**To:** design. **From:** engineering manager. **Subject:** tracked laser scanner survey robot

Survey crews carry a scanner and tripod over building sites and relevel it at every station. They want a radio-driven tracked robot that drives the scanner to a station, levels it and waits while it scans. We expect to sell five a year.

**Instrument**
- Scanner with tribrach: 13 kg, 432 mm tall above its seat, 5/8"-11 fixing screw, 24 V and network. Rate the seat for 15 kg.
- Level within 10 s, to 0.05°, on slopes up to 15° in any direction.
- On level ground, raise the scanner at least 200 mm to see over barriers.
- Scan in 10 m/s wind. Survive a 250 N sideways push at the seat.

**Vehicle**
- In travel, at most 1,150 long, 750 wide and 1,900 mm high, for site doors. At most 230 kg, for a tail lift.
- At least 90 mm clear under the hull.
- 2.5 km/h forwards on near-level ground; climb 15°.
- An 8-hour day, indoors too, so no exhaust. Recharge within 5 hours. Nothing above 60 V DC.
- Stop from full speed within 0.5 m, by a button on the vehicle or by radio, to IEC 60204-1. Hold on a 15° slope without power.
- The crew must be able to push a dead vehicle away on level ground. Lashing and towing: 1,500 N.
- Rain, mud and dust, 0 to 40 °C.

**Making it**
We are a small sheet-metal and machining shop with two fitters. There is no money for tooling that serves only this product. Aim for €22,000 in parts and labour, without the scanner.

The designer's answer:

**1. What slopes, turns and knocks ask**

I size the drive at the 230 kg limit, 2,256 N.
- Climbing 15° with 10% rolling resistance: 584 + 218 = 802 N. On an 86 mm pitch radius that is 34 N m per sprocket.
- Turning on the spot, friction 0.6, tracks 622 long on the ground and 520 apart: 2,256 × 0.6 × 0.622 / 4 / 0.52 = 405 N per track. Rolling resistance adds 113 N, which makes 45 N m per sprocket.
- A 250 N sideways push on a mast with three legs puts up to two thirds, 167 N, on one leg.

**2. Mast in front, cabinet behind, battery low between the tracks**

Two rubber tracks, 130 wide, press on the ground with 2,256 / (2 × 622 × 130) = 0.014 N/mm². The hull is a 3 mm steel tub between them. The 22 kg battery slides in low from the front, and the electrics stand in a cabinet at the rear.

**3. Three cylinders level and lift**

A two-axis tilting head on a fixed column would level, but lifting needs a third, different axis. Three equal electric cylinders, hinged below and ball-jointed above, do both.
- The balls are 502 apart, so 15° needs 502 × sin 15° = 130 mm of stroke. I give 250.
- All the weight on one leg would be 15 kg plus about 6.5 kg of top plate and fittings, 211 N. Each leg is rated at 500 N, 900 N peak.
- A 16 × 4 screw at 35% efficiency needs 500 × 4 / (2π × 0.35) = 0.91 N m. The NEMA 23 stepper is a 1.9 N m type. The screw locks itself, so the legs need no brakes.
- Run out, the 24.95 mm stainless tube rod sees 167 N × 342 mm = 57 N m at its guide: 49 MPa.
- A slit piston and a slit guide ring, pressed by O-rings, take the play out of the rod. Four disc springs a pin, nested in pairs, press each foot against one cheek with 6,000 N.

The barrel is catalogue cylinder profile. It comes with its bore finished and slots for the limit switches.

**4. A worm drive that fits a narrow hull**

The hull is 280 wide inside, 140 per side. An in-line motor with its brake is already 162 long before any gearbox. A worm reducer turns the motor along the hull and takes 88.
- Motor 3.2 N m × 30 × 60% = 58 N m, rated 55, peak 110. Need: 45.
- 90 rpm × 9 teeth × 60 mm = 2.9 km/h.
- Holding on 15° takes 25 N m per sprocket, 0.84 N m at the motor. The spring-applied brake gives 2 N m.
- Peak pull is 1,280 N. With track tension I take 1,900 N at the sprocket. The outer 6205 bearing then carries 1,900 × 98.5 / 54 = 3.5 kN, against 14 kN dynamic.

**5. Letting a dead vehicle roll**

Worm and brake would hold it fast. So the sprocket hub runs on a plain bush, and a cap on the shaft's 19 mm square drives it by two dogs. Undo one bolt a side, turn the cap over, and the sprocket runs free with 0.5 end play. Pushing takes about 230 N on the level.

**6. Tracks that go on without a press**

Each idler slides back 46 mm in its fork, which gives 92 mm of slack for levering the track over its guide horns. Polyethylene road wheels straddle the horns.

**7. Soft for driving, hard for scanning**

Track links pass at 13.5 a second. Three 130 N/mm buffers and a 320 N/mm rebound rubber hold about 50 kg, which bounces at √(710,000 / 50) / 2π = 19 Hz, above the links. There are 4 mm of travel to six stop pads. A handwheel draws the frame down onto the pads for scans in wind.

**8. Power, stopping and leads**

- 240 W mean × 8 h = 1.92 kWh, so a 48 V, 2.4 kWh lithium iron phosphate pack. It charges in place at 55 V and 15 A in about 3.5 h.
- Stop button, radio stop and charging plug open one safety relay. The tracks slow at 1.5 m/s², which takes 0.54 s and 0.22 m. After 0.7 s the contactors drop out and the brakes set.
- Leg leads loop over the mast base to plugs in the cabinet's front wall. The scanner's leads hang in a loop that lets the plate rise.

**9. Rain**

The hull drains, and everything in it is sealed by itself. The cabinet has a sponge door seal, a filtered fan under a hood on weld studs, and floor drains.

**How each family is made**

At five a year and €22,000, a mould or casting pattern can't pay. That decides most of this list.
- Hull, hatch, forks, stands: S235, laser-cut, bent, powder-coated. Tabs and slots locate the battery bay, so it needs no welding jig.
- Cabinet and door: 1.5 mm 5052 aluminium, bent and welded.
- Beams, cross tubes, rack: sawn box tube.
- Sprockets: laser-cut wear plate.
- Plates, blocks, leg feet: milled 6061, pocketed from one side where weight matters.
- Shafts, hubs, pins, caps: turned; bearing journals ground.
- Motor covers: printed in nylon powder, 15 a year.
- Bought: tracks, geared motors, battery, bearings, steppers, lead screws to order, electrics, scanner.

**Order of assembly**

1. Weld the battery bay into the empty hull, then tubes, beams and forks; coat.
2. Fit geared motors, shafts, sprockets and caps, dogs inward.
3. Fit idlers and wheels, lay on the tracks, tension.
4. Lay leads, fit the deck, then the mast base.
5. Build the legs on the bench and pin them in. Set the top plate on the rods.
6. Fit rack, cabinet, electrics and door.
7. Slide in the battery, fit the scanner, set the handwheel, zero the level, try the stops.

For service, the battery draws out on its hatch, the geared motors leave through the screwed rear wall, and the mast lifts off by six screws.

**Check against the brief**

- Seat 15 kg: met; 211 N on one leg against 500. The 5/8"-11 screw, 24 V and network are in the model.
- 15° levelling: met by the legs; 130 mm of 250, or 4.8 s at 27 mm/s. The stabilisers must be down, and the level settled, within the 5 s left of the 10.
- 0.05°: to be tested. It equals 0.38 mm over 435; the sensor resolves 0.005°.
- Lift: met, about 240 mm between the limit switches on level ground. At 15° only about 110 is left.
- Wind: to be tested; by calculation the feet hold, on a 15° slope too. About 11 N on the scanner. On a 15° slope the weight alone puts up to 36 N on a ball (211 × sin 15° × 2/3). With wind and the legs' own weight, about 5 N each at the ball, it is 36 + (11 + 3 × 5) × 2/3 = 53 N. With the rod run out, two disc springs a pin, at 3,000 N, would let the foot shift from about 35 N, even without wind. Four keep it against its cheek up to 6,000 N × 12 mm / 1,000 mm = 72 N.
- 250 N push: missed on a 15° slope, to be tested on the level, where about 2,060 N × 250 mm = 515 N m stands against 380. Rod (49 MPa) and ball neck (39 MPa) are safe against the 205 MPa yield of 304 steel, but the foot will shift in its fork; check the level afterwards. Nose uphill, with the rods up, the rover tips backwards: 250 N × 1.52 m = 380 N m, against about 2,060 N × 250 mm × sin 13° / sin 28° = 247 N m at 210 kg, with the centre of mass estimated 250 mm ahead of the rear axles and 470 mm up. Sideways it is 250 N × 1.49 m = 373 N m against 2,060 N × (325 mm × cos 15° − 470 mm × sin 15°) = 396 N m, too close to trust. It needs stabilisers, behind and beside the tracks, that come down before the rods rise; their reach has to be worked out, and they add mass and cost.
- Size: met as drawn, 1,013 over the stop button, 662 over the hub caps, 1,706 high. The stabilisers must fold into the 137 mm of length and 44 mm a side that remain.
- Mass: to be weighed. The budget is 190 kg; hull and legs may bring it to about 210, which leaves 20 for the stabilisers.
- Ground clearance: met, 105 under the cross tubes. Hub caps hang lower, within 6 mm of the track edges.
- Speed and climb: met by calculation, 2.9 km/h and 34 of 55 N m.
- 8 hours: not shown yet. It takes 80% of a new pack, but the 240 W is assumed; work out a day's driving and scanning, with a cold, aged pack.
- Recharge, voltage: met, 3.5 h, 55 V.
- Stopping: 0.22 m calculated, as a category 1 stop of IEC 60204-1; to be tested. That leaves radio and relay (0.5 − 0.22) / 0.81 = 0.35 s to react. The receiver's delay and safety rating must be settled before release.
- Holding on 15°: met, 0.84 of 2 N m.
- Pushing: about 230 N on level ground, 115 N each for two people; to be tried, since the 10% rolling resistance is assumed. A freed vehicle has no brake, so chock it first.
- Lashing and towing: met at the cross tubes, 1,500 N × 470 mm / 4 / 3,200 mm³ = 55 MPa against 235.
- Rain, mud, dust, 0 to 40 °C: to be tested.
- Cost: not costed; parts and labour, stabilisers included, have to be priced against the €22,000 before release. Sheet metal, stock sections, bought units and no dedicated tooling serve it.

Trade-offs I accept:
- Losing power locks the tracks at once. So reverse is held to 0.3 m/s, and forward too above 10°. At that speed the jolt can lift the centre of mass 5 mm; tipping backwards from 15° takes about 14.
- It drives only with the rods home. Tipping backwards is estimated at 28° with rods out and door open; to be tested. That will do for the slope alone, not for the push.
- The ball joints reach about 42° of their 45° at the worst strokes.

The model below still lacks the stabilisers. I hold its release for them, since the rover has to scan on slopes.

design.py (build123d, millimetres) builds the pieces and their assembly, and ends with product, the parts list, where each made piece names the folder of its shop programs. Its other words: bodies: what moves as one, the first standing still; joins: how the copies of a body hold; joints: a tree, each at 0 in the pose drawn; stops: copies that meet at the end of a range; loops: pins that close a linkage; couples: gears, screws, belts and cables; cables: drawn only; order: each copy with the way it comes from, and how far; show: about six seconds of the product at work; slings: cloth or cord fast to two bodies; carries: the load of its use; yearly: how many are made in a year; spec: the ratings, loads, sizes and flows of such a product; drives: what moves each axis; tools: tool points with their payload. Part 1 of 5:

FILE: design.py
"""Tracked survey rover: three electric cylinders level a laser scanner on a rubber-tracked carrier. The mast end (-x) is the front."""

import math
from dataclasses import dataclass
from functools import cache

from build123d import *


# ---------------------------------------------------------------- sizes

# Tracks: rubber track 130 x 60 x 35
SIDES = (-1, 1)  # left, right
TRACK_Y, TRACK_W = 260, 130  # half the gauge, and the width
TRACK_LINKS, TRACK_SAG_R = 35, 8000  # the cords are 35 pitches of 60 long
CARCASS, TREAD, CORD = 20, 10, 4  # the steel cords lie CORD outside the inner face
TREAD_GROOVE, TREAD_SWEEP = 17, 26
HORN_H, HORN_FOOT, HORN_TIP, HORN_OUT = 28, 30, 9, 30
HORN_IN, HORN_LEAN = 17, 3  # the horns' inner faces lean outward, and lead the idler in
TRACK_HOLE_L, TRACK_HOLE_W = 34, 19  # beside the holes two lands of rubber run unbroken, and the idler rolls on 5.5 of each

# Road wheels
WHEEL_D, WHEEL_W, WHEEL_GAP = 140, 33, 64
WHEEL_XS, WHEEL_Z = (20, 340), CARCASS + TREAD + WHEEL_D / 2
WHEEL_DISH_D, WHEEL_DISH = 116, 7
WHEEL_FLOOR = WHEEL_W - WHEEL_DISH
WHEEL_BEARING, WHEEL_SPACER = (20, 42, 12), 3  # each wheel runs on two 6004 in an aluminium hub
WHEEL_STACK = 2 * WHEEL_BEARING[2] + WHEEL_SPACER
WHEEL_WASHER = (8.4, 25, 4)  # hardened; it bridges the axle's end and clamps the inner rings
HUB_D, HUB_L, HUB_TIGHT, HUB_FLANGE_D, HUB_FLANGE_T, HUB_SHOULDER_D = 50, 34, 0.1, 76, 4, 37
HUB_SEAT_D = WHEEL_BEARING[1] - 0.015  # N7: the outer rings turn under load
HUB_THREAD, HUB_RELIEF = 48, 2.5  # the cap screws onto the hub's end, and holds the wheel against the flange
HUB_CAP_D, HUB_CAP_H = 58, 13
HUB_CAP_RECESS_D, HUB_CAP_RECESS = 18, 2  # room for the head of the axle's screw
HUB_CAP_PIN_D, HUB_CAP_PIN_DEEP, HUB_CAP_PINS_APART = 5, 4, 40  # blind holes for a face pin spanner
BOSS_D, BOSS_NOSE_D, BOSS_BODY, BOSS_BORE, AXLE_D = 40, 25, 60, 20, 19.98
BOSS_L = WHEEL_GAP
WHEEL_AXLE_L = BOSS_L + 2 * WHEEL_STACK - 1
CIRCLIP_GROOVES = {26: (27.2, 1.3), 52: (55, 2.15)}  # DIN 472: diameter and width
CIRCLIPS = {26: (1.2, 2.8, 4.7, 2, 5.3), 52: (2, 4.7, 6.7, 2.5, 7.6)}  # thickness, width, lug, plier hole, gap

# Idler and tensioner
IDLER_D, IDLER_W, IDLER_EDGE, IDLER_HUB_D, IDLER_HUB_W = 210, 32, 1, 70, 66
IDLER_X, IDLER_Z = -282, CARCASS + TREAD + IDLER_D / 2
IDLER_SPOKES, IDLER_SPOKE_W, IDLER_BOSS, IDLER_RIM, IDLER_BLEND = 5, 12, 40, 91, 9  # boss and rim are the windows' radii
IDLER_BEARING, IDLER_TIGHT, IDLER_RELIEF_D = (20, 47, 14), 0.025, 40  # two 6204, 52 apart, against shoulders in P7 seats that stay tight to 65 C
IDLER_COLLAR_D, SHIM_D, SHIM = 26, 28, 2
HEAVY_WASHER = (10.5, 28, 4)  # DIN 6340; it bridges a cheek's slot and the slider's bore behind it, or the square of a sprocket's cap
SLIDER_T, SLIDER_H, SLIDER_NOSE, SLIDER_TAIL, SLIDER_RIM = 14, 90, 20, 122, 15
SLIDER_Y, SLIDER_PLAY = IDLER_HUB_W / 2 + SHIM, 0.5  # a side, of which the paint takes half; the idler's bolts draw the cheeks in
FORK_IN = SLIDER_Y + SLIDER_T + SLIDER_PLAY  # from the track's middle to a cheek
CHEEK_T, CHEEK_H, CHEEK_LIP, CHEEK_NOSE, CHEEK_SLOT = 3, 104, 21, 40, (-10, 46)
CHEEK_SLOPE_L, CHEEK_SLOPE_H = 45, 30  # the nose's top corner is cut away
FORK_PLATE_X, FORK_PLATE_T, FORK_PLATE_W, FORK_PLATE_H = -111, 12, 120, 116
STRAP_L, STRAP_W, STRAP_T = 30, 96, 5  # above and below, a strap ties the two cheeks to each other and to the fork plate
JACK_L, JACK_UP, JACK_Y = 90, 37, SLIDER_Y + SLIDER_T / 2  # the bolts back off 49 before their heads meet the road wheels: the whole slot, 92 of slack in the track

# Track beams and hull
BEAM_H, BEAM_W, BEAM_WALL, BEAM_R, BEAM_END = 80, 50, 3, 6, 345  # the rear end is mitred about BEAM_END
BEAM_X0, BEAM_Z = FORK_PLATE_X + FORK_PLATE_T, WHEEL_Z + BEAM_H / 2
BEAM_CAP_L, BEAM_CAP_W, BEAM_CAP_T, BEAM_CAP_R = 109, 47, 3, 5  # it shuts the mitred end, and laps half the wall
BEAM_DRAIN_XS = (-50, 180, 369)  # the axle bosses part the beam's floor in three, and each part has its drain
CROSS_W, CROSS_H, CROSS_XS = 30, 40, (125, 235)
CROSS_L = 2 * TRACK_Y - BEAM_W
FRONT_TUBE_X, FRONT_TUBE_L = FORK_PLATE_X - CROSS_W / 2, 2 * (TRACK_Y - FORK_IN - CHEEK_T)  # ahead of the fork plates, so that a spanner reaches the inner tension bolts from below
TUBE_WALL, TUBE_R = 3, 4
HULL_X0, HULL_X1, HULL_Z0, DECK_Z = -365, 511, 145, 325
HULL_IN, HULL_T, HULL_BEND, DECK_T = 140, 3, 3, 2  # half the width inside
HULL_OUT, HULL_Z1, HULL_FLOOR = HULL_IN + HULL_T, DECK_Z - DECK_T, HULL_Z0 + HULL_T
RAIL, LUG_L, LUG_Z = 16, 40, 168  # square bar inside the hull, welded along its underside
RAIL_Y, RAIL_Z = HULL_IN - RAIL / 2, HULL_Z1 - RAIL / 2
MAST_BOLT_XS, STAND_BOLT_XS = (-300, -160, 195), (310, 460)  # the mast's screws lie outside its frame, so that it lifts off whole
DRAIN_D, DRAIN_XS, DRAIN_Y = 6, (-345, 180, 490), 124  # the hull is drained, and all that it holds is sealed by itself
BATTERY_L, BATTERY_W, BATTERY_H = 430, 236, 155
BATTERY_BOLT_Y, BATTERY_BOLT_UP, BATTERY_PLUG_UP = 85, 75, 50
CARRY_L, CARRY_W, CARRY_DEEP, CARRY_BAR, CARRY_R = 120, 76, 32, 18, 10  # two sunk handles: one draws the pack out through a window in the hatch, one over its middle carries it
BATTERY_OUT, OUT_STOP_X, OUT_GROOVE_W, OUT_GROOVE_DEEP = 300, -345, 8, 6.5  # a screw in the floor stops the drawn pack, until it is taken out
TAB_L, TAB_DEEP, TAB_PLAY = 20, 2, 0.15  # runners, hoops and socket bracket stand on tabs in the floor's slots, and are welded from below in the empty hull
RUNNER_X, RUNNER_L, RUNNER_H, RUNNER_T, RUNNER_FLARE, RUNNER_PLAY = -120, 400, 25, 3, (20, 4), 1  # two flared runners lead the pack to its socket
RUNNER_Y, RUNNER_TABS = BATTERY_W / 2 + RUNNER_PLAY, (-100, 100)
PLUG_L, PLUG_W, PLUG_H, PLUG_PLAY, PLUG_LEAD_IN = 25, 40, 24, 3, 2  # the socket's insert floats by half the play each way
PLUG_END_PLAY, POLE_D, POLE_Y, POLE_IN = 3, 8, 10, 14  # the hatch stops the pack short of the socket's floor, and the poles slide
SOCKET_FLANGE, SOCKET_FLOOR, SOCKET_TAIL_D, SOCKET_TAIL_L, SOCKET_BOLT_Y = 4, 8, 28, 22, 31
BRACKET_X, BRACKET_W, BRACKET_H, BRACKET_T, BRACKET_TABS = HULL_X0 + BATTERY_L + PLUG_L + PLUG_END_PLAY + SOCKET_FLOOR, 90, 72, 5, (-25, 25)
HOOP_XS, HOOP_W, HOOP_T, HOOP_PLAY = (-290, 10), 40, 3, 1  # the front hoop keeps the drawn pack from tipping
HOOP_Y = RUNNER_Y + RUNNER_T + HOOP_PLAY + HOOP_T / 2
MOTOR_LEADS, MOTOR_LEAD_D, MOTOR_GLAND = [(300, s * 40) for s in SIDES], 15, 25  # 3 x 6 mm2, five Hall cores and a brake pair
BATTERY_LEAD, BATTERY_LEAD_D, BATTERY_GLAND = (350, 0), 18, 32  # 2 x 10 mm2

# Track drives
SPROCKET_X, SPROCKET_Z, SPROCKET_TEETH = 441, 211, 9
SPROCKET_ROOT, SPROCKET_TIP, SPROCKET_T = 82, 97, 15  # radii and width
TOOTH_FOOT, TOOTH_TIP = 28, 12
SPROCKET_BOSS, SPROCKET_RIM, SPOKE_W = 36, 68, 15  # the windows' radii, and the spokes between them
SPROCKET_HUB_D, SPROCKET_HUB_W, SPROCKET_COLLAR_D = 46, 44, 54
SPROCKET_CAP_D, SPROCKET_CAP_T = 46, 12
# Free hub: the cap sits on the shaft's square and drives the hub by two dogs.
# Turned over, it seats on the square's shoulder, and the sprocket runs free for pushing or towing
SQUARE, SQUARE_PLAY, FREE_PLAY = 19, 0.1, 0.5
DOG_W, DOG_H, DOG_PLAY, CAP_RECESS_D, CAP_RECESS = 12, 5, 0.1, 32, 1
FREE_BUSH_D, FREE_BUSH_L, FREE_BORE = 28, 25, 25.5  # the hub's bush lies under the teeth, against a shoulder
DRIVE_BEARING = (25, 52, 15)  # 6205
DRIVE_BEARING_YS, SHAFT_Y0, SHAFT_COLLAR_D, JOURNAL_D, CENTRE_D = (154, 208), 55, 31, 25.01, 6
SPROCKET_CAP_Y = TRACK_Y + SPROCKET_HUB_W / 2
SHAFT_D, SQUARE_Y, SHAFT_Y1 = DRIVE_BEARING[0], SPROCKET_CAP_Y + FREE_PLAY, SPROCKET_CAP_Y + SPROCKET_CAP_T - CAP_RECESS
SPACER_Y = DRIVE_BEARING_YS[1] + DRIVE_BEARING[2]
SPACER_L, SPACER_D, SHAFT_SEAL_T = TRACK_Y - SPROCKET_HUB_W / 2 - SPACER_Y, 35, 7  # the seal runs on the spacer
KEY_W, KEY_H, KEY_SHAFT, KEY_HUB = 8, 7, 4, 3.3  # DIN 6885
KEY_Y, KEY_L = 92, 50  # in the reducer
HOUSING_D, HOUSING_FLANGE_D, HOUSING_FLANGE_T, HOUSING_Y1, HOUSING_RELIEF_D = 68, 104, 12, 236, 44
REDUCER_W, REDUCER_PILOT_D, REDUCER_PILOT_L, REDUCER_PCD, WORM_UP = 88, 70, 6, 85, 50  # worm reducer size 50
REDUCER_Y, DRIVE_HOLE_D = HULL_IN - REDUCER_W / 2, REDUCER_PILOT_D + 0.5
DOUBLER_XS, DOUBLER_ZS, DOUBLER_T = (-80, 66), (-58, 100), 5  # about the shaft; it spreads the track's pull into the hull's side
HOUSING_Y0, HOUSING_SPIGOT, SEAL_TIGHT = HULL_OUT + DOUBLER_T, 1.5, 0.3
MOTOR_SQ, MOTOR_FACE, MOTOR_L, MOTOR_PLUG, BRAKE_D, BRAKE_L = 80, 80, 130, 28, 76, 32
WORM_RATIO = 30

# Mast base
LEG_ANGLES, LEG_R, PIN_Z = (180, 300, 60), 290, 485  # front, left, right
LOWER_T, LOWER_ARC_X, LOWER_ARC_R, LOWER_CORNER, LOWER_REAR = 30, -110, 285, (113, 330), (216, 270)
LOWER_SKIN, LOWER_RIM, LOWER_RIB, LOWER_PAD_D, LOWER_POCKET_R = 5, 8, 6, 56, 11  # pocketed from below
LOWER_Z1, LOWER_RIB_XS = DECK_Z + LOWER_T, (-160, 0, LEG_R / 2)
MAST_SCREW_SUNK, CUP_SCREW_SUNK = 8, 14.5
# The mast stands at its loaded height: 490 N of weight and 480 N from the rebound rubber press three buffers of 130 N/mm down by 2.5.
# It bounces at 19 Hz, above the tracks' 13.5 links a second. It has 4 of free travel (0.9 g of braking) to six stop pads of 400 N/mm,
# and 6 more before a block could meet its cup. For a scan in wind the handwheel draws it down onto the pads
CUP_D, CUP_BORE, CUP_SUNK, CUP_TOP = 50, 47, 2, 430
MOUNT_D, MOUNT_FREE, MOUNT_SAG, MOUNT_TOP = 40, 40, 2.5, 440  # rubber buffer
MOUNT_H = MOUNT_FREE - MOUNT_SAG
PAD_D, PAD_H, PAD_PLATE_T, PAD_STUD, PAD_SUNK, PAD_Y = 25, 25, 2, 12, 1, 44.5  # one under each wall of a block
FRAME_Z0, FRAME_Z1, FRAME_BEAM_W, FRAME_WALL = 383, 453, 40, 4
BLOCK_IN, BLOCK_OUT, BLOCK_W, BLOCK_TOP = 45, 30, 118, 20  # about the leg's pin
FORK_ROOM, FORK_LEAD_IN = 1, 1  # beside the cheek that takes the pin's head
BLOCK_POCKET_W, NOSE, NOSE_R = 60, 98, 40
FRAME_SIDE = (LEG_R - BLOCK_IN) * math.cos(math.radians(60)) + BLOCK_W / 2 * math.sin(math.radians(60))  # from the mast's axis to a beam's outer face
FRAME_BEAM_L = 2 * ((LEG_R - BLOCK_IN) * math.sin(math.radians(60)) - BLOCK_W / 2 * math.cos(math.radians(60))) + FRAME_BEAM_W * math.tan(math.radians(30))
WEB_Z, WEB_T, WEB_HOLE = 425, 8, 24
SPINDLE_D, SPINDLE_L, SPINDLE_TOP = 12, 280, 615
REBOUND_D, REBOUND_H, REBOUND_FREE, PRESS_PLATE_T = 70, 26.5, 28, 5  # for driving the handwheel is run up tight against a self-locking nut, which sets this squeeze
HANDWHEEL_D, HANDWHEEL_H, HANDWHEEL_RIM, HANDWHEEL_HUB = 146, 72, 16, 44
TIE_W, TIE_T, TIE_FLAT, TIE_L, TIE_ANGLE, TIE_HOLE = 36, 4, 26, 42, 20, 18  # a strap from it steadies the sprung mast; the vehicle is lashed and towed by its cross tubes
PIN_D, PIN_PLAY, PIN_HEAD_D, PIN_PROUD, PIN_KEY = 16, 0.03, 24, 4, 8
# The pin's head slides in its cheek, and four disc springs draw it with 6000 N: the foot lies against the other cheek without play, up to 72 N at the ball
DISC_D, DISC_BORE, DISC_T, DISC_FREE, DISC_FITTED = 31.5, 16.3, 1.75, 2.45, 2.05  # DIN 2093 A
DISC_STACK = 2 * (DISC_T + DISC_FITTED)  # two nested pairs, set against each other
PIN_WASHER_D, PIN_WASHER_T, PIN_SHIM_T = 32, 4, 1

# Legs: z runs up the leg from its pin, x points away from the mast's axis
LEG_L, STROKE = 750, 250  # from pin to ball, run in; the balls take any set of strokes, 42 degrees at worst
LEG_SQ, LEG_CORNER, LEG_BORE, LEG_PORT = 50, 5, 40, 19  # catalogue cylinder barrel, bore 40 H11, screws 38 apart as in ISO 15552
GROOVE_AT, GROOVE_W = 9, 4.4
GROOVE_LIP, GROOVE_UNDERCUT, GROOVE_DEEP = 1.2, 6, 4.2  # T-slots for cylinder switches
LEG_KEY_W, LEG_KEY_T, LEG_KEY_Z0, LEG_KEY_Z1, LEG_KEY_SCREW_ZS = 6, 3, 75, 375, (95, 225, 355)  # a key along the bore keeps the nut from turning
LEG_KEY_X = -math.sqrt(LEG_BORE**2 - LEG_KEY_W**2) / 2
FOOT_W, FOOT_Z0, FOOT_Z1, ARM_Z0, ARM_END = 66, -26, 44, 25, -95
LEG_SWING = 16  # a freed leg swings until its foot's edge meets the block; the strokes take 6.3 degrees at most
VENT_D, VENT_X, GUTTER_W, GUTTER_END = 3, -16.5, 6, -28  # the cylinder breathes into the belt's room, which drains and breathes under the arm
BELT_FLOOR, PULLEY_FLOOR, PULLEY_WELL, BELT_ROOM = 28.5, 21, 22, 28
PLATE_Z1, PLATE_END = 52, -108
SPIGOT_D, SPIGOT_TOP = 39.9, 74
SCREW_BEARING, SCREW_BEARING_Z, SCREW_RELIEF_D = (10, 26, 8), 53, 22  # two 6000
SPANNER_ROOM_D, SPANNER_ROOM_Z = 27, 51.5  # a 16 mm socket reaches the bearing nut from below
PULLEY_TEETH, BELT_PITCH, BELT_TEETH, BELT_W, BELT_Z = 24, 3, 67, 9, 36.35  # HTD 3M
PULLEY_L, PULLEY_HUB, PULLEY_FLANGE, PULLEY_OD = 20.2, 7.5, 1.2, 22.16
PULLEY_MID = (PULLEY_HUB + PULLEY_L) / 2
STEPPER_X = -(BELT_TEETH - PULLEY_TEETH) * BELT_PITCH / 2
STEPPER_SQ, STEPPER_L, STEPPER_HOLES, STEPPER_PILOT, ENCODER_L = 56.4, 76, 47.14, 38.1, 22  # NEMA 23
BELT_TAKE_UP, NUT_POCKET = 1.2, (12, 8.2, 6)  # the stepper slides each way in slots to tension the belt; its nuts slide in pockets
LEAD_D, LEAD, LEAD_TOP = 16, 4, 390  # Tr 16 x 4
NUT_TOP, NUT_THREAD, NUT_FLANGE_D, NUT_COLLAR_D, NUT_SPIGOT_D = 130, 24, 39, 33, 27  # the rod screws into the nut
MAGNET_Z0, MAGNET_T = 82, 5  # magnetised along the leg: 9 mT along a switch, which closes 5 ahead of the stop and stays closed up to it
MAGNET_Z = MAGNET_Z0 + MAGNET_T / 2
# Piston and guide bush are slit; O-rings spread the one into the barrel and close the other on the rod, so that the rod has no play
PISTON_Z0, PISTON_L, PISTON_BORE, PISTON_SLIT, PISTON_GIVE = MAGNET_Z0 + MAGNET_T, 30, 32, 8, 0.5  # the piston can close by PISTON_GIVE, three times the bore's tolerance
GUIDE_Z0, GUIDE_L, GUIDE_WALL, GUIDE_SLIT, GUIDE_ROOM_D, GUIDE_LAND_D = 650, 15, 1.5, 2, 28.1, 27
RING_CORD, RING_SQUEEZED, RING_GROOVE_W, PISTON_RING, GUIDE_RING = 2.5, 2.1, 3.2, 27, 28
PISTON_RING_ZS, GUIDE_RING_ZS = (PISTON_Z0 + 7, PISTON_Z0 + PISTON_L - 7), (GUIDE_Z0 + 4, GUIDE_Z0 + GUIDE_L - 4)
ROD_D, ROD_TUBE, ROD_BORE, ROD_Z0, ROD_Z1, ROD_THREAD = 24.95, 25.4, 17.4, NUT_TOP - 25, 712, 20
FLATS, ROD_FLATS_Z, ROD_FLATS_L = 22, ROD_Z1 - 10, 12  # spanner flats on the rod, over the stud's thread and clear of the wiper, and on the stud's collar
PROFILE_Z1, CAP_T, CAP_SPIGOT = 660, 14, 22
WIPER_D, WIPER_T, BUSH_TIGHT, WIPER_TIGHT = 33, 5, 0.06, 0.15  # pivot bushes and wiper are sold oversize
WIPER_CASE, WIPER_LIP_D = 1, 24
STOP_D, STOP_BORE, STOP_Z0 = 32, 26, 120  # stock tube, clear of the rod; its bored end is glued on the nut's spigot
STOP_L = PROFILE_Z1 - CAP_SPIGOT - STROKE - STOP_Z0
COVER_TOP, COVER_WALL, COVER_GAP, COVER_GLAND_Z, COVER_WIRE_Z, COVER_WIRE_Y = 215, 2.5, 0.5, 197, 175, 27.4
COVER_X1 = -LEG_SQ / 2 - COVER_GAP
COVER_SCREW_XS, COVER_SCREW_Y, COVER_BOSS = (-101, -31.5), 26, 3.5
GASKET_W, GASKET_T, GASKET_SQUEEZED, GROMMET_HOLE, SWITCH_LEAD_D = 3.5, 2, 1.4, 4, 2.5
FINE = 1.5  # pitch of the fine threads
BALL_D, BALL_NECK_D, BALL_COLLAR_D, BALL_COLLAR_H, BALL_KEY = 28, 10, 24, 8, 6
BALL_PLAY = 0.08  # the plate's weight centres each ball in the rim of its cup's hole

# Top plate
BALL_Z = PIN_Z + LEG_L
TOP_Z0, TOP_T, TOP_SIDE, TOP_BOSS_D, TOP_BLEND = 1224, 50, 162, 65, 12
TOP_Z1 = TOP_Z0 + TOP_T
TOP_SKIN, TOP_WALL, TOP_POCKET_R = 8, 6, 12  # pocketed from below
SOCKET_THREAD, SOCKET_TAPPED, SEAT_T, BALL_CUP_T, LIP_D, LIP_T, LIP_ROOM_D = 36, 26, 5, 12, 31, 2.5, 46  # the neck clears seat and lip to 45 degrees
SOCKET_D = SOCKET_THREAD - FINE
BALL_CAP_D, BALL_CAP_T = 47, 5
SEAT_SCREW_D, SEAT_SCREW_PITCH, SEAT_SCREW_IN = 15.875, 25.4 / 11, 14  # 5/8-11 instrument thread
SEAT_CLIP_DOWN, SEAT_CLIP_GROOVE, SEAT_WELL_D, SEAT_WELL = 13, (15.2, 1.1), 26, 28  # a circlip in a well keeps the screw in the plate
TILT_R, TILT_L, TILT_W, TILT_H = 125, 44, 40, 24  # inclinometer
LEAD_GLAND_AT = (0, 100)  # a split gland in the plate's skin grips the scanner's two leads

# Scanner: x runs along its slot, y along the mirror's axis
TRIBRACH_H, SCANNER_Z, SCANNER_PAN = 44, 1332, 43
SCANNER_ROWS = ((0, 112, 93, 166), (9, 119, 102, 174), (110, 116, 99, 176), (200, 104, 86, 170), (281, 88, 69, 160), (287, 83, 64, 155))  # height, half depth at frame and at cover, half width
SCANNER_FRAME_Y, SCANNER_SLOT, MIRROR_Z, MIRROR_D = 78, 70, 205, 60
SCANNER_NOTCH_ZS, HANDLE_H = (120, 226), 87
DISPLAY_W, DISPLAY_H, DISPLAY_AT, BUTTON_AT = 66, 54, (5, 83), (-63, 72)
KEYPAD_W, KEYPAD_H, KEYPAD_AT, KEYPAD_SUNK, LATCH_AT, STYLUS_AT = 114, 76, (21, 84), 0.8, (-11, 33), (90, 30)
SCANNER_LIP, SCANNER_SCREW_D = 1.5, 7

# Cabinet
CAB_X0, CAB_X1, CAB_Z0, CAB_Z1 = 260, 535, 442, 1182
CAB_Y = 250  # half the width
CAB_T, CAB_FLANGE = 1.5, 20  # the seams and corner gaps of cabinet and door are welded shut and ground flush
CAB_MID = (CAB_Z0 + CAB_Z1) / 2
DOOR_GAP, DOOR_D, DOOR_INSET = 4.4, 18, 3
SEAL_T, SEAL_W, DOOR_RIM_W, DOOR_RIM_T = 6, 6, 14, 4  # the door's rim presses a quarter into soft EPDM sponge of 20 kPa, 290 N in all
DOOR_X = CAB_X1 + DOOR_GAP + DOOR_D
HINGE_D, HINGE_L, HINGE_ZS = 12, 60, (475, 1149)
HINGE_X, HINGE_Y = CAB_X1 + DOOR_GAP / 2, -CAB_Y - HINGE_D / 2 - 2
STOP_AT, FILTER_AT, FILTER_SQ, FILTER_HOLE = (-100, 787), (-100, 530), 80, 66  # y and z on the door
LOCKS_AT = [(210, CAB_MID + s * 200) for s in SIDES]  # two locks hold the seal evenly
LOCK_D, LOCK_CAM_L, LOCK_CAM_W, LOCK_CAM_T, LOCK_CAM_RAMP, LOCK_KEY = 19, 30, 20, 4, 3, 7
# A lug on the door reaches under the roof's flange, so that the shut door can't be lifted off; a cord from it to a lug under the roof stops the open door
DOOR_LUG_L, DOOR_LUG_W, DOOR_LUG_T, DOOR_LUG_EYE, DOOR_LUG_PLAY, DOOR_LUG_Y, ROOF_LUG_Y = 42, 20, 4, 34, 1.5, -140, -60
DOOR_OPEN, STAY_D, STAY_KNOT_D, STAY_BEND = 110, 4, 9, 10
RACK_X0, RACK_X1, RACK_SQ, POST_T = 240, 530, 40, 20
POST_Y, CAB_BOLT_XS, RACK_WALL = 215, (325, 445), 2
SLEEVE_D, SLEEVE_L = 12, POST_T  # welded into the tubes to take the cabinet's screws
STAND_WEB_Y, STAND_TOP, STAND_T = 107, 28, 3
STAND_WINDOW_L, STAND_WINDOW_H = 150, 36
HOOD_X0, HOOD_X1, HOOD_Y, HOOD_FOOT, HOOD_H = 228, 500, 128, 22, 42
HOOD_LIP = 18  # both ends turn down past the collar's rim
HOOD_STUD_XS, STUD_L, STUD_FLANGE_D, STUD_FLANGE_T, STUD_NECK = (290, 470), 12, 6.5, 1, 2  # weld studs to ISO 13918, which leave the roof unpierced
FLOOR_DRAIN_D, FLOOR_DRAINS = 4, [(470, s * 60) for s in SIDES]
FAN_X, FAN_SQ, FAN_T, FAN_HOLES, FAN_HOLE = 400, 80, 25, 71.5, 76
COLLAR_SQ, COLLAR_WALL, COLLAR_H = 100, 2, 30  # under the hood, it keeps rain and fingers from the fan
FAN_FILTER_SQ, FAN_FILTER_T = 84, 10  # it stands in the collar, over the fan's hole
PUCK_AT, PUCK_D, PUCK_H, AERIAL_AT, AERIAL_H = (427, -200), 90, 30, (362, -175), 62
GLANDS = {16: (19, 23, 22, 5, 8), 20: (25, 27, 26, 6, 13), 25: (30, 30, 32, 6, MOTOR_LEAD_D), 32: (36, 35, 41, 7, BATTERY_LEAD_D)}  # spanner, height, nut's spanner, its height, bore

# Electrics on the mounting plate
PANEL_Y, PANEL_Z0, PANEL_Z1, PANEL_T, PANEL_GAP = 226, 535, 1035, 4, 10
PANEL_X = CAB_X0 + CAB_T + PANEL_GAP + PANEL_T
PANEL_BOLTS = [(s * POST_Y, z) for s in SIDES for z in (548, 900)]
WIRE_X, EAR, EAR_T = PANEL_X + 20, 12, 3  # the terminals' height and the modules' screw ears
DRIVER_YS = (-175, -115, -55)
MODULES = {  # y and z of each copy; width, height, depth
    "Traction controller": ([(-135, 625)], 150, 130, 35),
    "Supply terminal": ([(-6, 625)], 56, 60, 40),
    "Main fuse": ([(63, 625)], 30, 80, 34),
    "Contactor": ([(124, 625), (190, 625)], 40, 70, 60),
    "Stepper driver": ([(y, 810) for y in DRIVER_YS], 34, 118, 76),
    "Branch fuses": ([(8, 810)], 40, 100, 34),
    "Converter": ([(92, 810)], 74, 100, 50),
    "Safety relay": ([(178, 810)], 44, 100, 90),
    "Fuse block": ([(-2, 975)], 60, 60, 34),
    "Computer": ([(103, 975)], 96, 90, 55),
    "Radio receiver": ([(194, 975)], 34, 70, 30),
}
BOARD_AT, BOARD_W, BOARD_H, BOARD_T, BOARD_EDGE, BOARD_HOLE, BOARD_LIFT = (-125, 975), 140, 90, 1.6, 5, 3.2, 10
BOARD_PLUGS = {"left leg": (-46, -34), "front leg": (-18, -34), "right leg": (18, -34), "supply": (46, -34), "tilt": (-46, 34), "computer": (18, 34)}
ISOLATOR_AT, CHARGE_AT, RESET_AT = (WIRE_X, 497), (385, 497), (400, 1090)  # x and z on the right wall
LEG_SOCKET_Z, TOP_SOCKET_Z, TOP_SOCKET_YS = 520, 1065, (-60, 0, 60)  # the mast's leads plug into the front wall
WALL_SOCKET_FLANGE, WALL_SOCKET_TAIL, WALL_PLUG_L = 4, 15, 46
# The legs' connectors are M16 to IEC 61076-2-106: coupling M16 x 0.75, panel thread M18 x 0.75 in a hole of 18.3
LEG_COUPLING_D, LEG_COUPLING_L, LEG_PANEL_D, LEG_PANEL_L, LEG_PANEL_HOLE, LEG_SOCKET_PITCH, LEG_PLUG_D, LEG_PLUG_L = 16, 7, 18, 8, 18.3, 0.75, 20, 58

# Screws: coarse pitch, clearance hole, and each head's diameter and height
PITCH = {3: 0.5, 4: 0.7, 5: 0.8, 6: 1, 8: 1.25, 10: 1.5, 12: 1.75}
CLEAR = {3: 3.4, 4: 4.5, 5: 5.5, 6: 6.6, 8: 9, 10: 11}
CAP_HEADS = {3: (5.5, 3), 4: (7, 4), 5: (8.5, 5), 6: (10, 6), 8: (13, 8)}
BUTTON_HEADS = {4: (7.6, 2.2), 6: (10.5, 3.3), 8: (14, 4.4)}
PAN_HEADS = {3.5: (6.6, 2.9), 4.8: (9.1, 4)}
HEX_HEADS = {8: (13, 5.3), 10: (16, 6.4), 12: (18, 7.5)}

# ---------------------------------------------------------------- helpers

UP = (Align.CENTER, Align.CENTER, Align.MIN)
DOWN = (Align.CENTER, Align.CENTER, Align.MAX)


@dataclass
class Holes:
    """Like holes that go into a face; the plane's z points out of it."""

    plane: Plane
    at: list
    d: float
    depth: float
    through: bool = False
    tap: float = 0  # length of thread; d is then its major diameter
    fine: float = 0  # pitch, if it isn't the coarse one
    counter: tuple = None  # diameter and depth of a counterbore
    sink: float = 0  # diameter of a 90 degree countersink
    ream: bool = False

    @property
    def pitch(self):
        return self.fine or PITCH[self.d]

    @property
    def core(self):
        return round(self.d - self.pitch, 2) if self.tap else self.d


def face_at(origin, normal, x_dir=None):
    return Plane(origin, x_dir=x_dir or ((0, 1, 0) if abs(normal[0]) == 1 else (1, 0, 0)), z_dir=normal)


def top_at(z):
    return Plane.XY.offset(z)


def under_at(z):
    """An underside; its y runs against the piece's."""
    return face_at((0, 0, z), (0, 0, -1))


def clear(plane, at, thread, depth, **more):
    return Holes(plane, at, CLEAR[thread], depth, through=True, **more)


def tapped(plane, at, thread, length, through=False):
    return Holes(plane, at, thread, length if through else length + math.ceil(3 * PITCH[thread]), through, length)


def drill(*sets):
    for holes in sets:
        with Locations(*[holes.plane.location * Pos(*p) for p in holes.at]):
            Cylinder(holes.core / 2, holes.depth, align=DOWN, mode=Mode.SUBTRACT)
            if holes.tap:
                Cylinder(holes.d / 2, holes.tap, align=DOWN, mode=Mode.SUBTRACT)
            if holes.counter:
                Cylinder(holes.counter[0] / 2, holes.counter[1], align=DOWN, mode=Mode.SUBTRACT)
            if holes.sink:
                Cone(holes.d / 2, holes.sink / 2, (holes.sink - holes.d) / 2, align=DOWN, mode=Mode.SUBTRACT)


def threads(*sets):
    return [thread(False, h.d, h.pitch, h.plane.from_local_coords((*p, 0)), h.plane.from_local_coords((*p, -h.tap))) for h in sets for p in h.at]


def thread(male, d, pitch, start, end):
    start, end = [(0, 0, p) if isinstance(p, (int, float)) else tuple(p) for p in (start, end)]
    return {"male": male, "d": d, "pitch": pitch, "from": start, "to": end}


def square(half_x, half_y=None, x=0, y=0):
    return [(x + a * half_x, y + b * (half_y or half_x)) for a in (-1, 1) for b in (-1, 1)]


def polar(r, angle):
    return r * math.cos(math.radians(angle)), r * math.sin(math.radians(angle))


def chamfered(corners):
    """A closed outline; a corner's third number is its chamfer."""
    points = []
    for k, corner in enumerate(corners):
        here = Vector(corner[:2])
        cut = [here + (Vector(corners[j % len(corners)][:2]) - here).normalized() * corner[2] for j in (k - 1, k + 1)] if len(corner) > 2 else [here]
        points += [(p.X, p.Y) for p in cut]
    return points


def half_section(corners):
    """The half section of a round piece about z, from (radius, z) corners."""
    with BuildSketch(Plane.XZ) as section:
        Polygon(*chamfered(corners), align=None)
    return section.sketch


def rounded(corners, radius, plane=Plane.XY):
    with BuildSketch(plane) as shape:
        Polygon(*corners, align=None)
        fillet(shape.vertices(), radius)
    return shape.sketch


def bent(plane, line, t, r):
    """The section of bent sheet: t thick to the left of the line, with inside radius r."""
    points = [Vector(p) for p in line]
    lefts = [(b - a).normalized().rotate(Axis.Z, 90) for a, b in zip(points, points[1:])]
    other = [p + (m + n) * (t / (1 + m.dot(n))) for p, m, n in zip(points, [lefts[0], *lefts], [*lefts, lefts[-1]])]
    with BuildSketch(plane) as section:
        Polygon(*[(p.X, p.Y) for p in points + other[::-1]], align=None)
        for k in range(1, len(points) - 1):
            turns_left = lefts[k - 1].cross(lefts[k]).Z > 0
            for corner, radius in ((other[k], r if turns_left else r + t), (points[k], r + t if turns_left else r)):
                fillet(section.vertices().sort_by_distance(corner)[0], radius)
    return section.sketch


def box_section(plane, w, h, wall, r):
    with BuildSketch(plane) as section:
        if r:
            RectangleRounded(w, h, r)
            RectangleRounded(w - 2 * wall, h - 2 * wall, r - wall, mode=Mode.SUBTRACT)
        else:
            Rectangle(w, h)
            Rectangle(w - 2 * wall, h - 2 * wall, mode=Mode.SUBTRACT)
    return section.sketch


def mitre(x, angle):
    """Cuts a bar along x off at x; the side toward +y is the longer one."""
    split(bisect_by=Plane((x, 0, 0), z_dir=(math.copysign(math.cos(math.radians(angle)), x), -math.sin(math.radians(angle)), 0)), keep=Keep.BOTTOM)


def hexagon(across, z0, z1, mode=Mode.ADD):
    with BuildSketch(top_at(z0)) as section:
        RegularPolygon(across / 2, 6, major_radius=False)
    extrude(section.sketch, z1 - z0, mode=mode)


def disc(d, z0, z1, at=(0, 0), mode=Mode.ADD):
    with Locations((*at, z0)):
        Cylinder(d / 2, z1 - z0, align=UP, mode=mode)


def key_pilot(across, top):
    """The hole that a hexagon socket is broached in."""
    return Holes(top_at(top), [(0, 0)], across + 0.2, across + 3)


def key_socket(across, top):
    drill(key_pilot(across, top))
    hexagon(across, top - across, top, Mode.SUBTRACT)


def block(x0, x1, y0, y1, z0, z1, mode=Mode.ADD):
    with Locations((x0, y0, z0)):
        Box(x1 - x0, y1 - y0, z1 - z0, align=Align.MIN, mode=mode)


# ---------------------------------------------------------------- standard parts


@cache
def make_screw(head, d, length):
    with BuildPart() as screw:
        revolve(half_section([(0, -length), (d / 2, -length, d / 10), (d / 2, 0), (0, 0)]), Axis.Z)
        if head == "hex":
            hexagon(HEX_HEADS[d][0], 0, HEX_HEADS[d][1])
        elif head == "sunk":
            Cone(d / 2, 1.12 * d, 0.62 * d, align=DOWN)
            hexagon(0.62 * d, -0.4 * d, 0, Mode.SUBTRACT)
        elif head != "none":
            across, high = {"cap": CAP_HEADS, "button": BUTTON_HEADS, "pan": PAN_HEADS}[head][d]
            Cylinder(across / 2, high, align=UP)
            fillet(screw.edges().sort_by(Axis.Z)[-1], high * (0.1 if head == "cap" else 0.75 if head == "button" else 0.5))
            hexagon(d * (0.78 if head == "cap" else 0.6), 0.45 * high, high, Mode.SUBTRACT)
    return screw.part


@cache
def make_nut(d, across, high):
    with BuildPart() as nut:
        hexagon(across, 0, high)
        disc(d, 0, high, mode=Mode.SUBTRACT)
    return nut.part


NYLON_NUTS = {5: (8, 4.7, 6.2), 12: (18, 10.8, 14.4)}  # ISO 7040: spanner, height of the hexagon, height in all


@cache
def make_nylon_nut(d):
    across, high, top = NYLON_NUTS[d]
    with BuildPart() as nut:
        hexagon(across, 0, high)
        revolve(half_section([(0, high), (0.47 * across, high), (0.4 * across, top), (0, top)]), Axis.Z)
        disc(d, 0, top, mode=Mode.SUBTRACT)
    return nut.part


@cache
def make_weld_stud(d):
    with BuildPart() as stud:
        neck = (d - PITCH[d]) / 2
        revolve(half_section([(0, 0), (STUD_FLANGE_D / 2, 0), (STUD_FLANGE_D / 2, STUD_FLANGE_T), (neck, STUD_FLANGE_T), (neck, STUD_NECK), (d / 2, STUD_NECK), (d / 2, STUD_L, 0.5), (0, STUD_L)]), Axis.Z)
    return stud.part


@cache
def make_ring(bore, outside, high):
    with BuildPart() as ring:
        disc(outside, 0, high)
        disc(bore, 0, high, mode=Mode.SUBTRACT)
    return ring.part


@cache
def make_slit_ring(bore, outside, high, slit):
    """Open toward -x."""
    with BuildPart() as ring:
        disc(outside, 0, high)
        disc(bore, 0, high, mode=Mode.SUBTRACT)
        block(-outside, 0, -slit / 2, slit / 2, 0, high, Mode.SUBTRACT)
    return ring.part


@cache
def make_o_ring(bore):
    with BuildPart() as ring:
        Torus((bore + RING_CORD) / 2, RING_CORD / 2)
    return ring.part


@cache
def make_standoff(d, across, high, stud, tapped_deep):
    with BuildPart() as post:
        hexagon(across, 0, high)
        disc(d, -stud, 0)
        disc(d, high - tapped_deep, high, mode=Mode.SUBTRACT)
    return post.part


CLINCH_NUTS = {6: (8.7, 11, 4)}  # self-clinching nuts: hole, body and its height


@cache
def make_clinch_nut(d):
    hole, body, high = CLINCH_NUTS[d]
    with BuildPart() as nut:
        disc(body, 0, high)
        disc(hole, -0.9, 0)
        disc(d, -0.9, high, mode=Mode.SUBTRACT)
    return nut.part


def make_inner_ring(bore, outside, width):
    return make_ring(bore, bore + 0.32 * (outside - bore), width)


def make_outer_ring(bore, outside, width):
    return make_ring(bore + 0.32 * (outside - bore) + 0.1, outside, width)


@cache
def make_circlip(bore):
    t, wide, lug, hole, gap = CIRCLIPS[bore]
    outer = CIRCLIP_GROOVES[bore][0] / 2
    with BuildPart() as clip:
        with BuildSketch():
            Circle(outer + wide)
            with Locations((0, -0.2 * wide)):
                Circle(outer - 0.8 * wide, mode=Mode.SUBTRACT)
            with Locations((0, -outer)):
                Rectangle(gap + 4 * hole, 2 * lug + 1)
            Circle(outer, mode=Mode.INTERSECT)
            Rectangle(gap, 2 * outer, align=(Align.CENTER, Align.MAX), mode=Mode.SUBTRACT)
            with Locations(*[(s * (gap / 2 + hole), lug - outer - 0.4 * hole) for s in SIDES]):
                Circle(hole / 2, mode=Mode.SUBTRACT)
        extrude(amount=t)
    return clip.part


def circlip_groove(bore, z):
    """The groove's corners in a bore, running down to z."""
    groove, wide = CIRCLIP_GROOVES[round(bore)]
    return [(bore / 2, z + wide), (groove / 2, z + wide), (groove / 2, z), (bore / 2, z)]


@cache
def make_key(length):
    with BuildPart() as key:
        with BuildSketch():
            SlotOverall(length, KEY_W)
        extrude(amount=KEY_H)
    return key.part


GLAND_THREAD = 9


@cache
def make_gland(size):
    across, high, _, _, bore = GLANDS[size]
    with BuildPart() as gland:
        disc(size, -GLAND_THREAD, high)
        hexagon(across, 0, 6)
        hexagon(across, 9, high - 4)
        disc(bore, -GLAND_THREAD, high, mode=Mode.SUBTRACT)
    return gland.part


def lead_holes(z, t):
    """For the glands of the motors' and the battery's leads."""
    return [Holes(top_at(z), MOTOR_LEADS, MOTOR_GLAND + 0.2, t), Holes(top_at(z), [BATTERY_LEAD], BATTERY_GLAND + 0.2, t)]


# ---------------------------------------------------------------- track and running gear


@cache
def track_rounds():
    """What the track's inner face runs round, as (centre, radius, angle on, angle off); the top run sags along a hollow round."""
    idler, wheel, sprocket = Vector(IDLER_X, IDLER_Z), Vector(WHEEL_XS[-1], WHEEL_Z), Vector(SPROCKET_X, SPROCKET_Z)
    span, near, far = sprocket - idler, TRACK_SAG_R + IDLER_D / 2, TRACK_SAG_R + SPROCKET_ROOT
    sag = idler + span.normalized().rotate(Axis.Z, math.degrees(math.acos((near**2 + span.length**2 - far**2) / (2 * near * span.length)))) * near
    rounds = [(idler, IDLER_D / 2), (wheel, WHEEL_D / 2), (sprocket, SPROCKET_ROOT), (sag, -TRACK_SAG_R)]
    leaves = [math.atan2((b - a).Y, (b - a).X) - math.acos(max(-1, min(1, round((p - q) / (b - a).length, 9)))) for (a, p), (b, q) in zip(rounds, rounds[1:] + rounds[:1])]
    return [(c, r, on, on + (off - on) % math.tau - (math.tau if r < 0 else 0)) for (c, r), on, off in zip(rounds, leaves[-1:] + leaves, leaves)]


def track_loop(out):
    """The closed line that lies so far outside the track's inner face."""
    arcs = [[c + Vector(math.cos(a), math.sin(a)) * (r + out) for a in (on, (on + off) / 2, off)] for c, r, on, off in track_rounds()]
    edges = []
    for arc, following in zip(arcs, arcs[1:] + arcs[:1]):
        edges.append(Edge.make_three_point_arc(*arc))
        if (following[0] - arc[2]).length > 0.01:
            edges.append(Edge.make_line(arc[2], following[0]))
    return edges


def track_stations(shift):
    """A place on the cord line for each link, x along the track and z into the loop; shift 0 starts at the sprocket's rearmost tooth."""
    edges = track_loop(CORD)
    pitch, places = sum(e.length for e in edges) / TRACK_LINKS, []
    start = sum(e.length for e in edges[:4]) + (-track_rounds()[2][2] % math.tau) * (SPROCKET_ROOT + CORD)
    for link in range(TRACK_LINKS):
        run = (start + (link + shift) * pitch) % (pitch * TRACK_LINKS)
        for edge in edges:
            if run <= edge.length:
                break
            run -= edge.length
        at, along = edge.position_at(run / edge.length), edge.tangent_at(run / edge.length)
        places.append(Plane((at.X, 0, at.Y), x_dir=(along.X, 0, along.Y), z_dir=(-along.Y, 0, along.X)).location)
    return places


@cache
def make_track():
    band = lambda inner, outer: Plane.XZ * Face(Wire(track_loop(outer)), [Wire(track_loop(inner))])
    with BuildPart() as groove:
        with BuildSketch(top_at(-2 * (CARCASS + TREAD))):
            edge = TRACK_W / 2 + 1
            line = [(-TREAD_SWEEP / 2, -edge), (TREAD_SWEEP / 2, 0), (-TREAD_SWEEP / 2, edge)]
            Polygon(*[(x + TREAD_GROOVE / 2, y) for x, y in line], *[(x - TREAD_GROOVE / 2, y) for x, y in line[::-1]], align=None)
        extrude(amount=2 * (CARCASS + TREAD))
    with BuildPart() as horns:
        with BuildSketch(Plane.XZ.offset(HORN_IN), Plane.XZ.offset(-HORN_OUT)):
            Polygon((-HORN_FOOT / 2, 0), (HORN_FOOT / 2, 0), (HORN_TIP / 2, CORD + HORN_H), (-HORN_TIP / 2, CORD + HORN_H), align=None)
        extrude(amount=HORN_OUT - HORN_IN)
        with BuildSketch(Plane.YZ):
            Polygon((-HORN_IN, CORD), (HORN_IN, CORD), (HORN_IN + HORN_LEAN, CORD + HORN_H), (-HORN_IN - HORN_LEAN, CORD + HORN_H), align=None)
        extrude(amount=HORN_FOOT, both=True, mode=Mode.SUBTRACT)
    with BuildPart() as track:
        extrude(band(CARCASS / 2, CARCASS + TREAD), TRACK_W / 2, both=True)
        with Locations(*track_stations(0)):
            add(groove.part, mode=Mode.SUBTRACT)
        extrude(band(0, CARCASS), TRACK_W / 2, both=True)
        with Locations(*track_stations(0.5)):
            add(horns.part)
        with Locations(*[place * Pos(0, 0, CORD + 2) for place in track_stations(0)]):
            Box(TRACK_HOLE_L, TRACK_HOLE_W, CARCASS + TREAD + 4, align=DOWN, mode=Mode.SUBTRACT)
    return track.part


def road_wheel_section():
    bore, room, r = (HUB_D - HUB_TIGHT) / 2, HUB_FLANGE_D / 2 + 0.2, WHEEL_D / 2
    return [(bore, HUB_FLANGE_T, 0.5), (room, HUB_FLANGE_T), (room, 0, 0.5), (r, 0, 3), (r, WHEEL_W, 3), (WHEEL_DISH_D / 2, WHEEL_W), (WHEEL_DISH_D / 2 - WHEEL_DISH, WHEEL_FLOOR), (bore, WHEEL_FLOOR, 0.5)]


@cache
def make_road_wheel():
    with BuildPart() as wheel:
        revolve(half_section(road_wheel_section()), Axis.Z)
    return wheel.part


HUB_RELIEF_D = HUB_THREAD - 2.2


def wheel_hub_section():
    seat, shoulder, wide, neck = HUB_SEAT_D / 2, HUB_SHOULDER_D / 2, WHEEL_BEARING[2], WHEEL_FLOOR - HUB_RELIEF
    return [(seat, 0, 0.5), (HUB_FLANGE_D / 2, 0, 0.5), (HUB_FLANGE_D / 2, HUB_FLANGE_T, 0.5), (HUB_D / 2, HUB_FLANGE_T), (HUB_D / 2, neck, (HUB_D - HUB_THREAD) / 2), (HUB_RELIEF_D / 2, neck), (HUB_RELIEF_D / 2, WHEEL_FLOOR),
            (HUB_THREAD / 2, WHEEL_FLOOR), (HUB_THREAD / 2, HUB_L, 1), (seat, HUB_L, 0.5), (seat, wide + WHEEL_SPACER), (shoulder, wide + WHEEL_SPACER), (shoulder, wide), (seat, wide)]


@cache
def make_wheel_hub():
    with BuildPart() as hub:
        revolve(half_section(wheel_hub_section()), Axis.Z)
    return hub.part


HUB_CAP_DEEP = HUB_L - WHEEL_FLOOR  # its crown seats on the hub's end
HUB_CAP_THREAD, HUB_CAP_RELIEF_D = HUB_CAP_DEEP - HUB_RELIEF, HUB_THREAD + 0.5


def hub_cap_section(bore=HUB_THREAD):
    room, recess, floor = HUB_CAP_RELIEF_D / 2, HUB_CAP_RECESS_D / 2, HUB_CAP_DEEP + HUB_CAP_RECESS
    return [(bore / 2, 0), (HUB_CAP_D / 2, 0, 0.5), (HUB_CAP_D / 2, HUB_CAP_H, 4), (0, HUB_CAP_H), (0, floor), (recess, floor), (recess, HUB_CAP_DEEP),
            (room, HUB_CAP_DEEP), (room, HUB_CAP_THREAD), (bore / 2, HUB_CAP_THREAD)]


def hub_cap_holes():
    return [Holes(top_at(HUB_CAP_H), [(s * HUB_CAP_PINS_APART / 2, 0) for s in SIDES], HUB_CAP_PIN_D, HUB_CAP_PIN_DEEP)]


@cache
def make_hub_cap():
    with BuildPart() as cap:
        revolve(half_section(hub_cap_section()), Axis.Z)
        drill(*hub_cap_holes())
    return cap.part


def axle_boss_section():
    half = [(BOSS_D / 2, BOSS_BODY / 2, 1), (BOSS_NOSE_D / 2, BOSS_BODY / 2), (BOSS_NOSE_D / 2, BOSS_L / 2, 0.5), (BOSS_BORE / 2, BOSS_L / 2)]
    return both_ends(half)


def both_ends(half):
    return half + [(c[0], -c[1], *c[2:]) for c in half[::-1]]


def axle_boss_holes():
    return [Holes(top_at(BOSS_L / 2), [(0, 0)], BOSS_BORE, BOSS_L, through=True, ream=True, sink=BOSS_BORE + 1)]


@cache
def make_axle_boss():
    with BuildPart() as boss:
        revolve(half_section(axle_boss_section()), Axis.Z)
        drill(*axle_boss_holes())
    return boss.part


def end_holes(length, thread):
    return [tapped(plane, [(0, 0)], thread, 2.5 * thread) for plane in (top_at(length / 2), under_at(-length / 2))]


def wheel_axle_section():
    return both_ends([(AXLE_D / 2, WHEEL_AXLE_L / 2, 1), (0, WHEEL_AXLE_L / 2)])


@cache
def make_wheel_axle():
    with BuildPart() as axle:
        revolve(half_section(wheel_axle_section()), Axis.Z)
        drill(*end_holes(WHEEL_AXLE_L, 8))
    return axle.part


IDLER_SEAT = IDLER_HUB_W / 2 - IDLER_BEARING[2]
IDLER_AXLE_L = 2 * (SLIDER_Y + SLIDER_T) - 1

def idler_section():
    seat = (IDLER_BEARING[1] - IDLER_TIGHT) / 2
    return both_ends([(IDLER_D / 2, IDLER_W / 2, IDLER_EDGE), (IDLER_HUB_D / 2, IDLER_W / 2), (IDLER_HUB_D / 2, IDLER_HUB_W / 2, 1), (seat, IDLER_HUB_W / 2, 0.5), (seat, IDLER_SEAT), (IDLER_RELIEF_D / 2, IDLER_SEAT)])


def idler_windows():
    with BuildSketch() as windows:
        Circle(IDLER_RIM)
        Circle(IDLER_BOSS, mode=Mode.SUBTRACT)
        with PolarLocations(IDLER_D / 4, IDLER_SPOKES, 180):
            Rectangle(IDLER_D / 2, IDLER_SPOKE_W, mode=Mode.SUBTRACT)
        fillet(windows.vertices(), IDLER_BLEND)
    return windows.sketch


@cache
def make_idler():
    with BuildPart() as idler:
        revolve(half_section(idler_section()), Axis.Z)
        extrude(idler_windows(), IDLER_W, both=True, mode=Mode.SUBTRACT)
    return idler.part


def idler_axle_section():
    r = AXLE_D / 2
    return both_ends([(IDLER_COLLAR_D / 2, IDLER_SEAT, 0.5), (r, IDLER_SEAT), (r, IDLER_AXLE_L / 2, 1), (0, IDLER_AXLE_L / 2)])


@cache
def make_idler_axle():
    with BuildPart() as axle:
        revolve(half_section(idler_axle_section()), Axis.Z)
        drill(*end_holes(IDLER_AXLE_L, 10))
    return axle.part


def slider_holes():
    return [Holes(top_at(SLIDER_T), [(0, 0)], BOSS_BORE, SLIDER_T, through=True, ream=True, sink=BOSS_BORE + 1)]


def slider_blank(thick):
    with BuildPart() as slider:
        extrude(rounded([(-SLIDER_NOSE, -SLIDER_H / 2), (SLIDER_TAIL, -SLIDER_H / 2), (SLIDER_TAIL, SLIDER_H / 2), (-SLIDER_NOSE, SLIDER_H / 2)], 4), thick)
        rim = SLIDER_H / 2 - SLIDER_RIM
        extrude(rounded([(2 * SLIDER_RIM, -rim), (SLIDER_TAIL - SLIDER_RIM, -rim), (SLIDER_TAIL - SLIDER_RIM, rim), (2 * SLIDER_RIM, rim)], 12), thick, mode=Mode.SUBTRACT)
    return slider.part


@cache
def make_slider():
    with BuildPart() as slider:
        add(slider_blank(SLIDER_T))
        drill(*slider_holes())
    return slider.part


@cache
def make_fork_cheek(hand):
    """Its top is toward +y for hand 1, and toward -y for the mirrored cheek."""
    slope_end, bend_start = CHEEK_SLOPE_L - CHEEK_NOSE, CHEEK_H / 2 - 2 * CHEEK_T
    with BuildPart() as cheek:
        lip = CHEEK_T - CHEEK_LIP
        extrude(bent(Plane.YZ.offset(-CHEEK_NOSE), [(CHEEK_H / 2, lip), (CHEEK_H / 2, CHEEK_T), (-CHEEK_H / 2, CHEEK_T), (-CHEEK_H / 2, lip)], CHEEK_T, CHEEK_T), FORK_PLATE_X - IDLER_X + CHEEK_NOSE, dir=(1, 0, 0))
        with BuildSketch():
            with Locations((sum(CHEEK_SLOT) / 2, 0)):
                SlotCenterToCenter(CHEEK_SLOT[1] - CHEEK_SLOT[0], CLEAR[10])
            corner = [(-CHEEK_NOSE, bend_start - CHEEK_T - CHEEK_SLOPE_H), (slope_end, bend_start - CHEEK_T), (slope_end, CHEEK_H), (-CHEEK_NOSE, CHEEK_H)]
            Polygon(*[(x, hand * y) for x, y in corner[::hand]], align=None)
        extrude(amount=CHEEK_LIP, both=True, mode=Mode.SUBTRACT)
    return cheek.part


@cache
def make_fork_strap():
    """It butts against the fork plate at x = 0."""
    with BuildPart() as strap:
        with BuildSketch() as outline:
            Rectangle(STRAP_L, STRAP_W, align=(Align.MAX, Align.CENTER))
            fillet(outline.vertices().group_by(Axis.X)[0], 4)
        extrude(amount=STRAP_T)
    return strap.part


def fork_plate_holes():
    return [tapped(top_at(FORK_PLATE_T), [(s * JACK_Y, JACK_UP) for s in SIDES], 12, FORK_PLATE_T, through=True)]


@cache
def make_fork_plate():
    with BuildPart() as plate:
        with BuildSketch():
            RectangleRounded(FORK_PLATE_W, FORK_PLATE_H, 5)
        extrude(amount=FORK_PLATE_T)
        drill(*fork_plate_holes())
    return plate.part


def track_beam_holes():
    return [Holes(face_at((0, -BEAM_H / 2, 0), (0, -1, 0)), [(x, 0) for x in BEAM_DRAIN_XS], DRAIN_D, BEAM_WALL, through=True)]


@cache
def make_track_beam():
    """Along x, with y upward."""
    with BuildPart() as beam:
        extrude(box_section(Plane.YZ.offset(BEAM_X0), BEAM_H, BEAM_W, BEAM_WALL, BEAM_R), BEAM_END + BEAM_H - BEAM_X0)
        mitre(BEAM_END, -45)
        with Locations(*[(x, WHEEL_Z - BEAM_Z) for x in WHEEL_XS]):
            Cylinder(BOSS_D / 2, BEAM_W, mode=Mode.SUBTRACT)
        drill(*track_beam_holes())
    return beam.part


@cache
def make_beam_cap():
    with BuildPart() as cap:
        with BuildSketch():
            RectangleRounded(BEAM_CAP_L, BEAM_CAP_W, BEAM_CAP_R)
        extrude(amount=BEAM_CAP_T)
    return cap.part


@cache
def make_cross_tube(length):
    with BuildPart() as tube:
        extrude(box_section(Plane.YZ, CROSS_W, CROSS_H, TUBE_WALL, TUBE_R), length / 2, both=True)
        drill(*cross_tube_holes())
    return tube.part


def cross_tube_holes():
    return [Holes(under_at(-CROSS_H / 2), [(0, 0)], 5, TUBE_WALL, through=True)]  # vent


# ---------------------------------------------------------------- hull


def reducer_bolts():
    return [polar(REDUCER_PCD / 2, a) for a in (45, 135, 225, 315)]


def drive_holes(face, depth):
    return [Holes(face, [(0, 0)], DRIVE_HOLE_D, depth), clear(face, reducer_bolts(), 8, depth)]


def tab_slots():
    along = [(RUNNER_T, [(RUNNER_X + x, s * (RUNNER_Y + RUNNER_T / 2)) for x in RUNNER_TABS for s in SIDES]), (HOOP_T, [(x + HOOP_W / 2, s * HOOP_Y) for x in HOOP_XS for s in SIDES])]
    with BuildSketch(top_at(HULL_Z0)) as openings:
        for thick, places in along:
            with Locations(*places):
                Rectangle(TAB_L + 2 * TAB_PLAY, thick + 2 * TAB_PLAY)
        with Locations(*[(BRACKET_X + BRACKET_T / 2, y) for y in BRACKET_TABS]):
            Rectangle(BRACKET_T + 2 * TAB_PLAY, TAB_L + 2 * TAB_PLAY)
    return openings.sketch


@cache
def make_hull_tub():
    with BuildPart() as tub:
        extrude(bent(Plane.YZ.offset(HULL_X0), [(-HULL_OUT, HULL_Z1), (-HULL_OUT, HULL_Z0), (HULL_OUT, HULL_Z0), (HULL_OUT, HULL_Z1)], HULL_T, HULL_BEND), HULL_X1 - HULL_X0, dir=(1, 0, 0))
        side = face_at((SPROCKET_X, -HULL_OUT, SPROCKET_Z), (0, -1, 0))
        drill(*drive_holes(side, 2 * HULL_OUT), Holes(top_at(HULL_FLOOR), [(x, s * DRAIN_Y) for x in DRAIN_XS for s in SIDES], DRAIN_D, HULL_T),
              Holes(top_at(HULL_FLOOR), [(OUT_STOP_X, 0)], CLINCH_NUTS[6][0], HULL_T))
        extrude(tab_slots(), HULL_T, mode=Mode.SUBTRACT)
    return tub.part


@cache
def make_drive_doubler():
    with BuildPart() as plate:
        (x0, x1), (y0, y1) = DOUBLER_XS, DOUBLER_ZS
        extrude(rounded([(x0, y0), (x1, y0), (x1, y1), (x0, y1)], 10), DOUBLER_T)
        drill(*drive_holes(top_at(DOUBLER_T), DOUBLER_T))
    return plate.part


def hull_end_outline():
    """The hull seen from its end, with y up from its floor."""
    with BuildSketch() as outline:
        Rectangle(2 * HULL_OUT, HULL_Z1 - HULL_Z0, align=(Align.CENTER, Align.MIN))
        fillet(outline.vertices().group_by(Axis.Y)[0], HULL_BEND + HULL_T)
    return outline.sketch


HATCH_BOLTS = [(s * RAIL_Y, z - HULL_Z0) for s in SIDES for z in (LUG_Z, RAIL_Z)]
REAR_BOLTS = [(s * RAIL_Y, RAIL_Z - HULL_Z0) for s in SIDES] + [(0, HULL_T + RAIL / 2)]
BATTERY_BOLTS = [(s * BATTERY_BOLT_Y, HULL_T + BATTERY_BOLT_UP) for s in SIDES]


@cache
def make_hull_rear():
    """It unscrews, and the geared motors come out rearward."""
    with BuildPart() as plate:
        extrude(hull_end_outline(), HULL_T)
        drill(clear(top_at(HULL_T), REAR_BOLTS, 6, HULL_T))
    return plate.part


@cache
def make_battery_hatch():
    with BuildPart() as hatch:
        extrude(hull_end_outline(), HULL_T)
        with BuildSketch():
            with Locations((0, HULL_T + BATTERY_BOLT_UP)):
                RectangleRounded(CARRY_L, CARRY_W, CARRY_R)
        extrude(amount=HULL_T, mode=Mode.SUBTRACT)
        drill(clear(top_at(HULL_T), HATCH_BOLTS + BATTERY_BOLTS, 6, HULL_T))
    return hatch.part
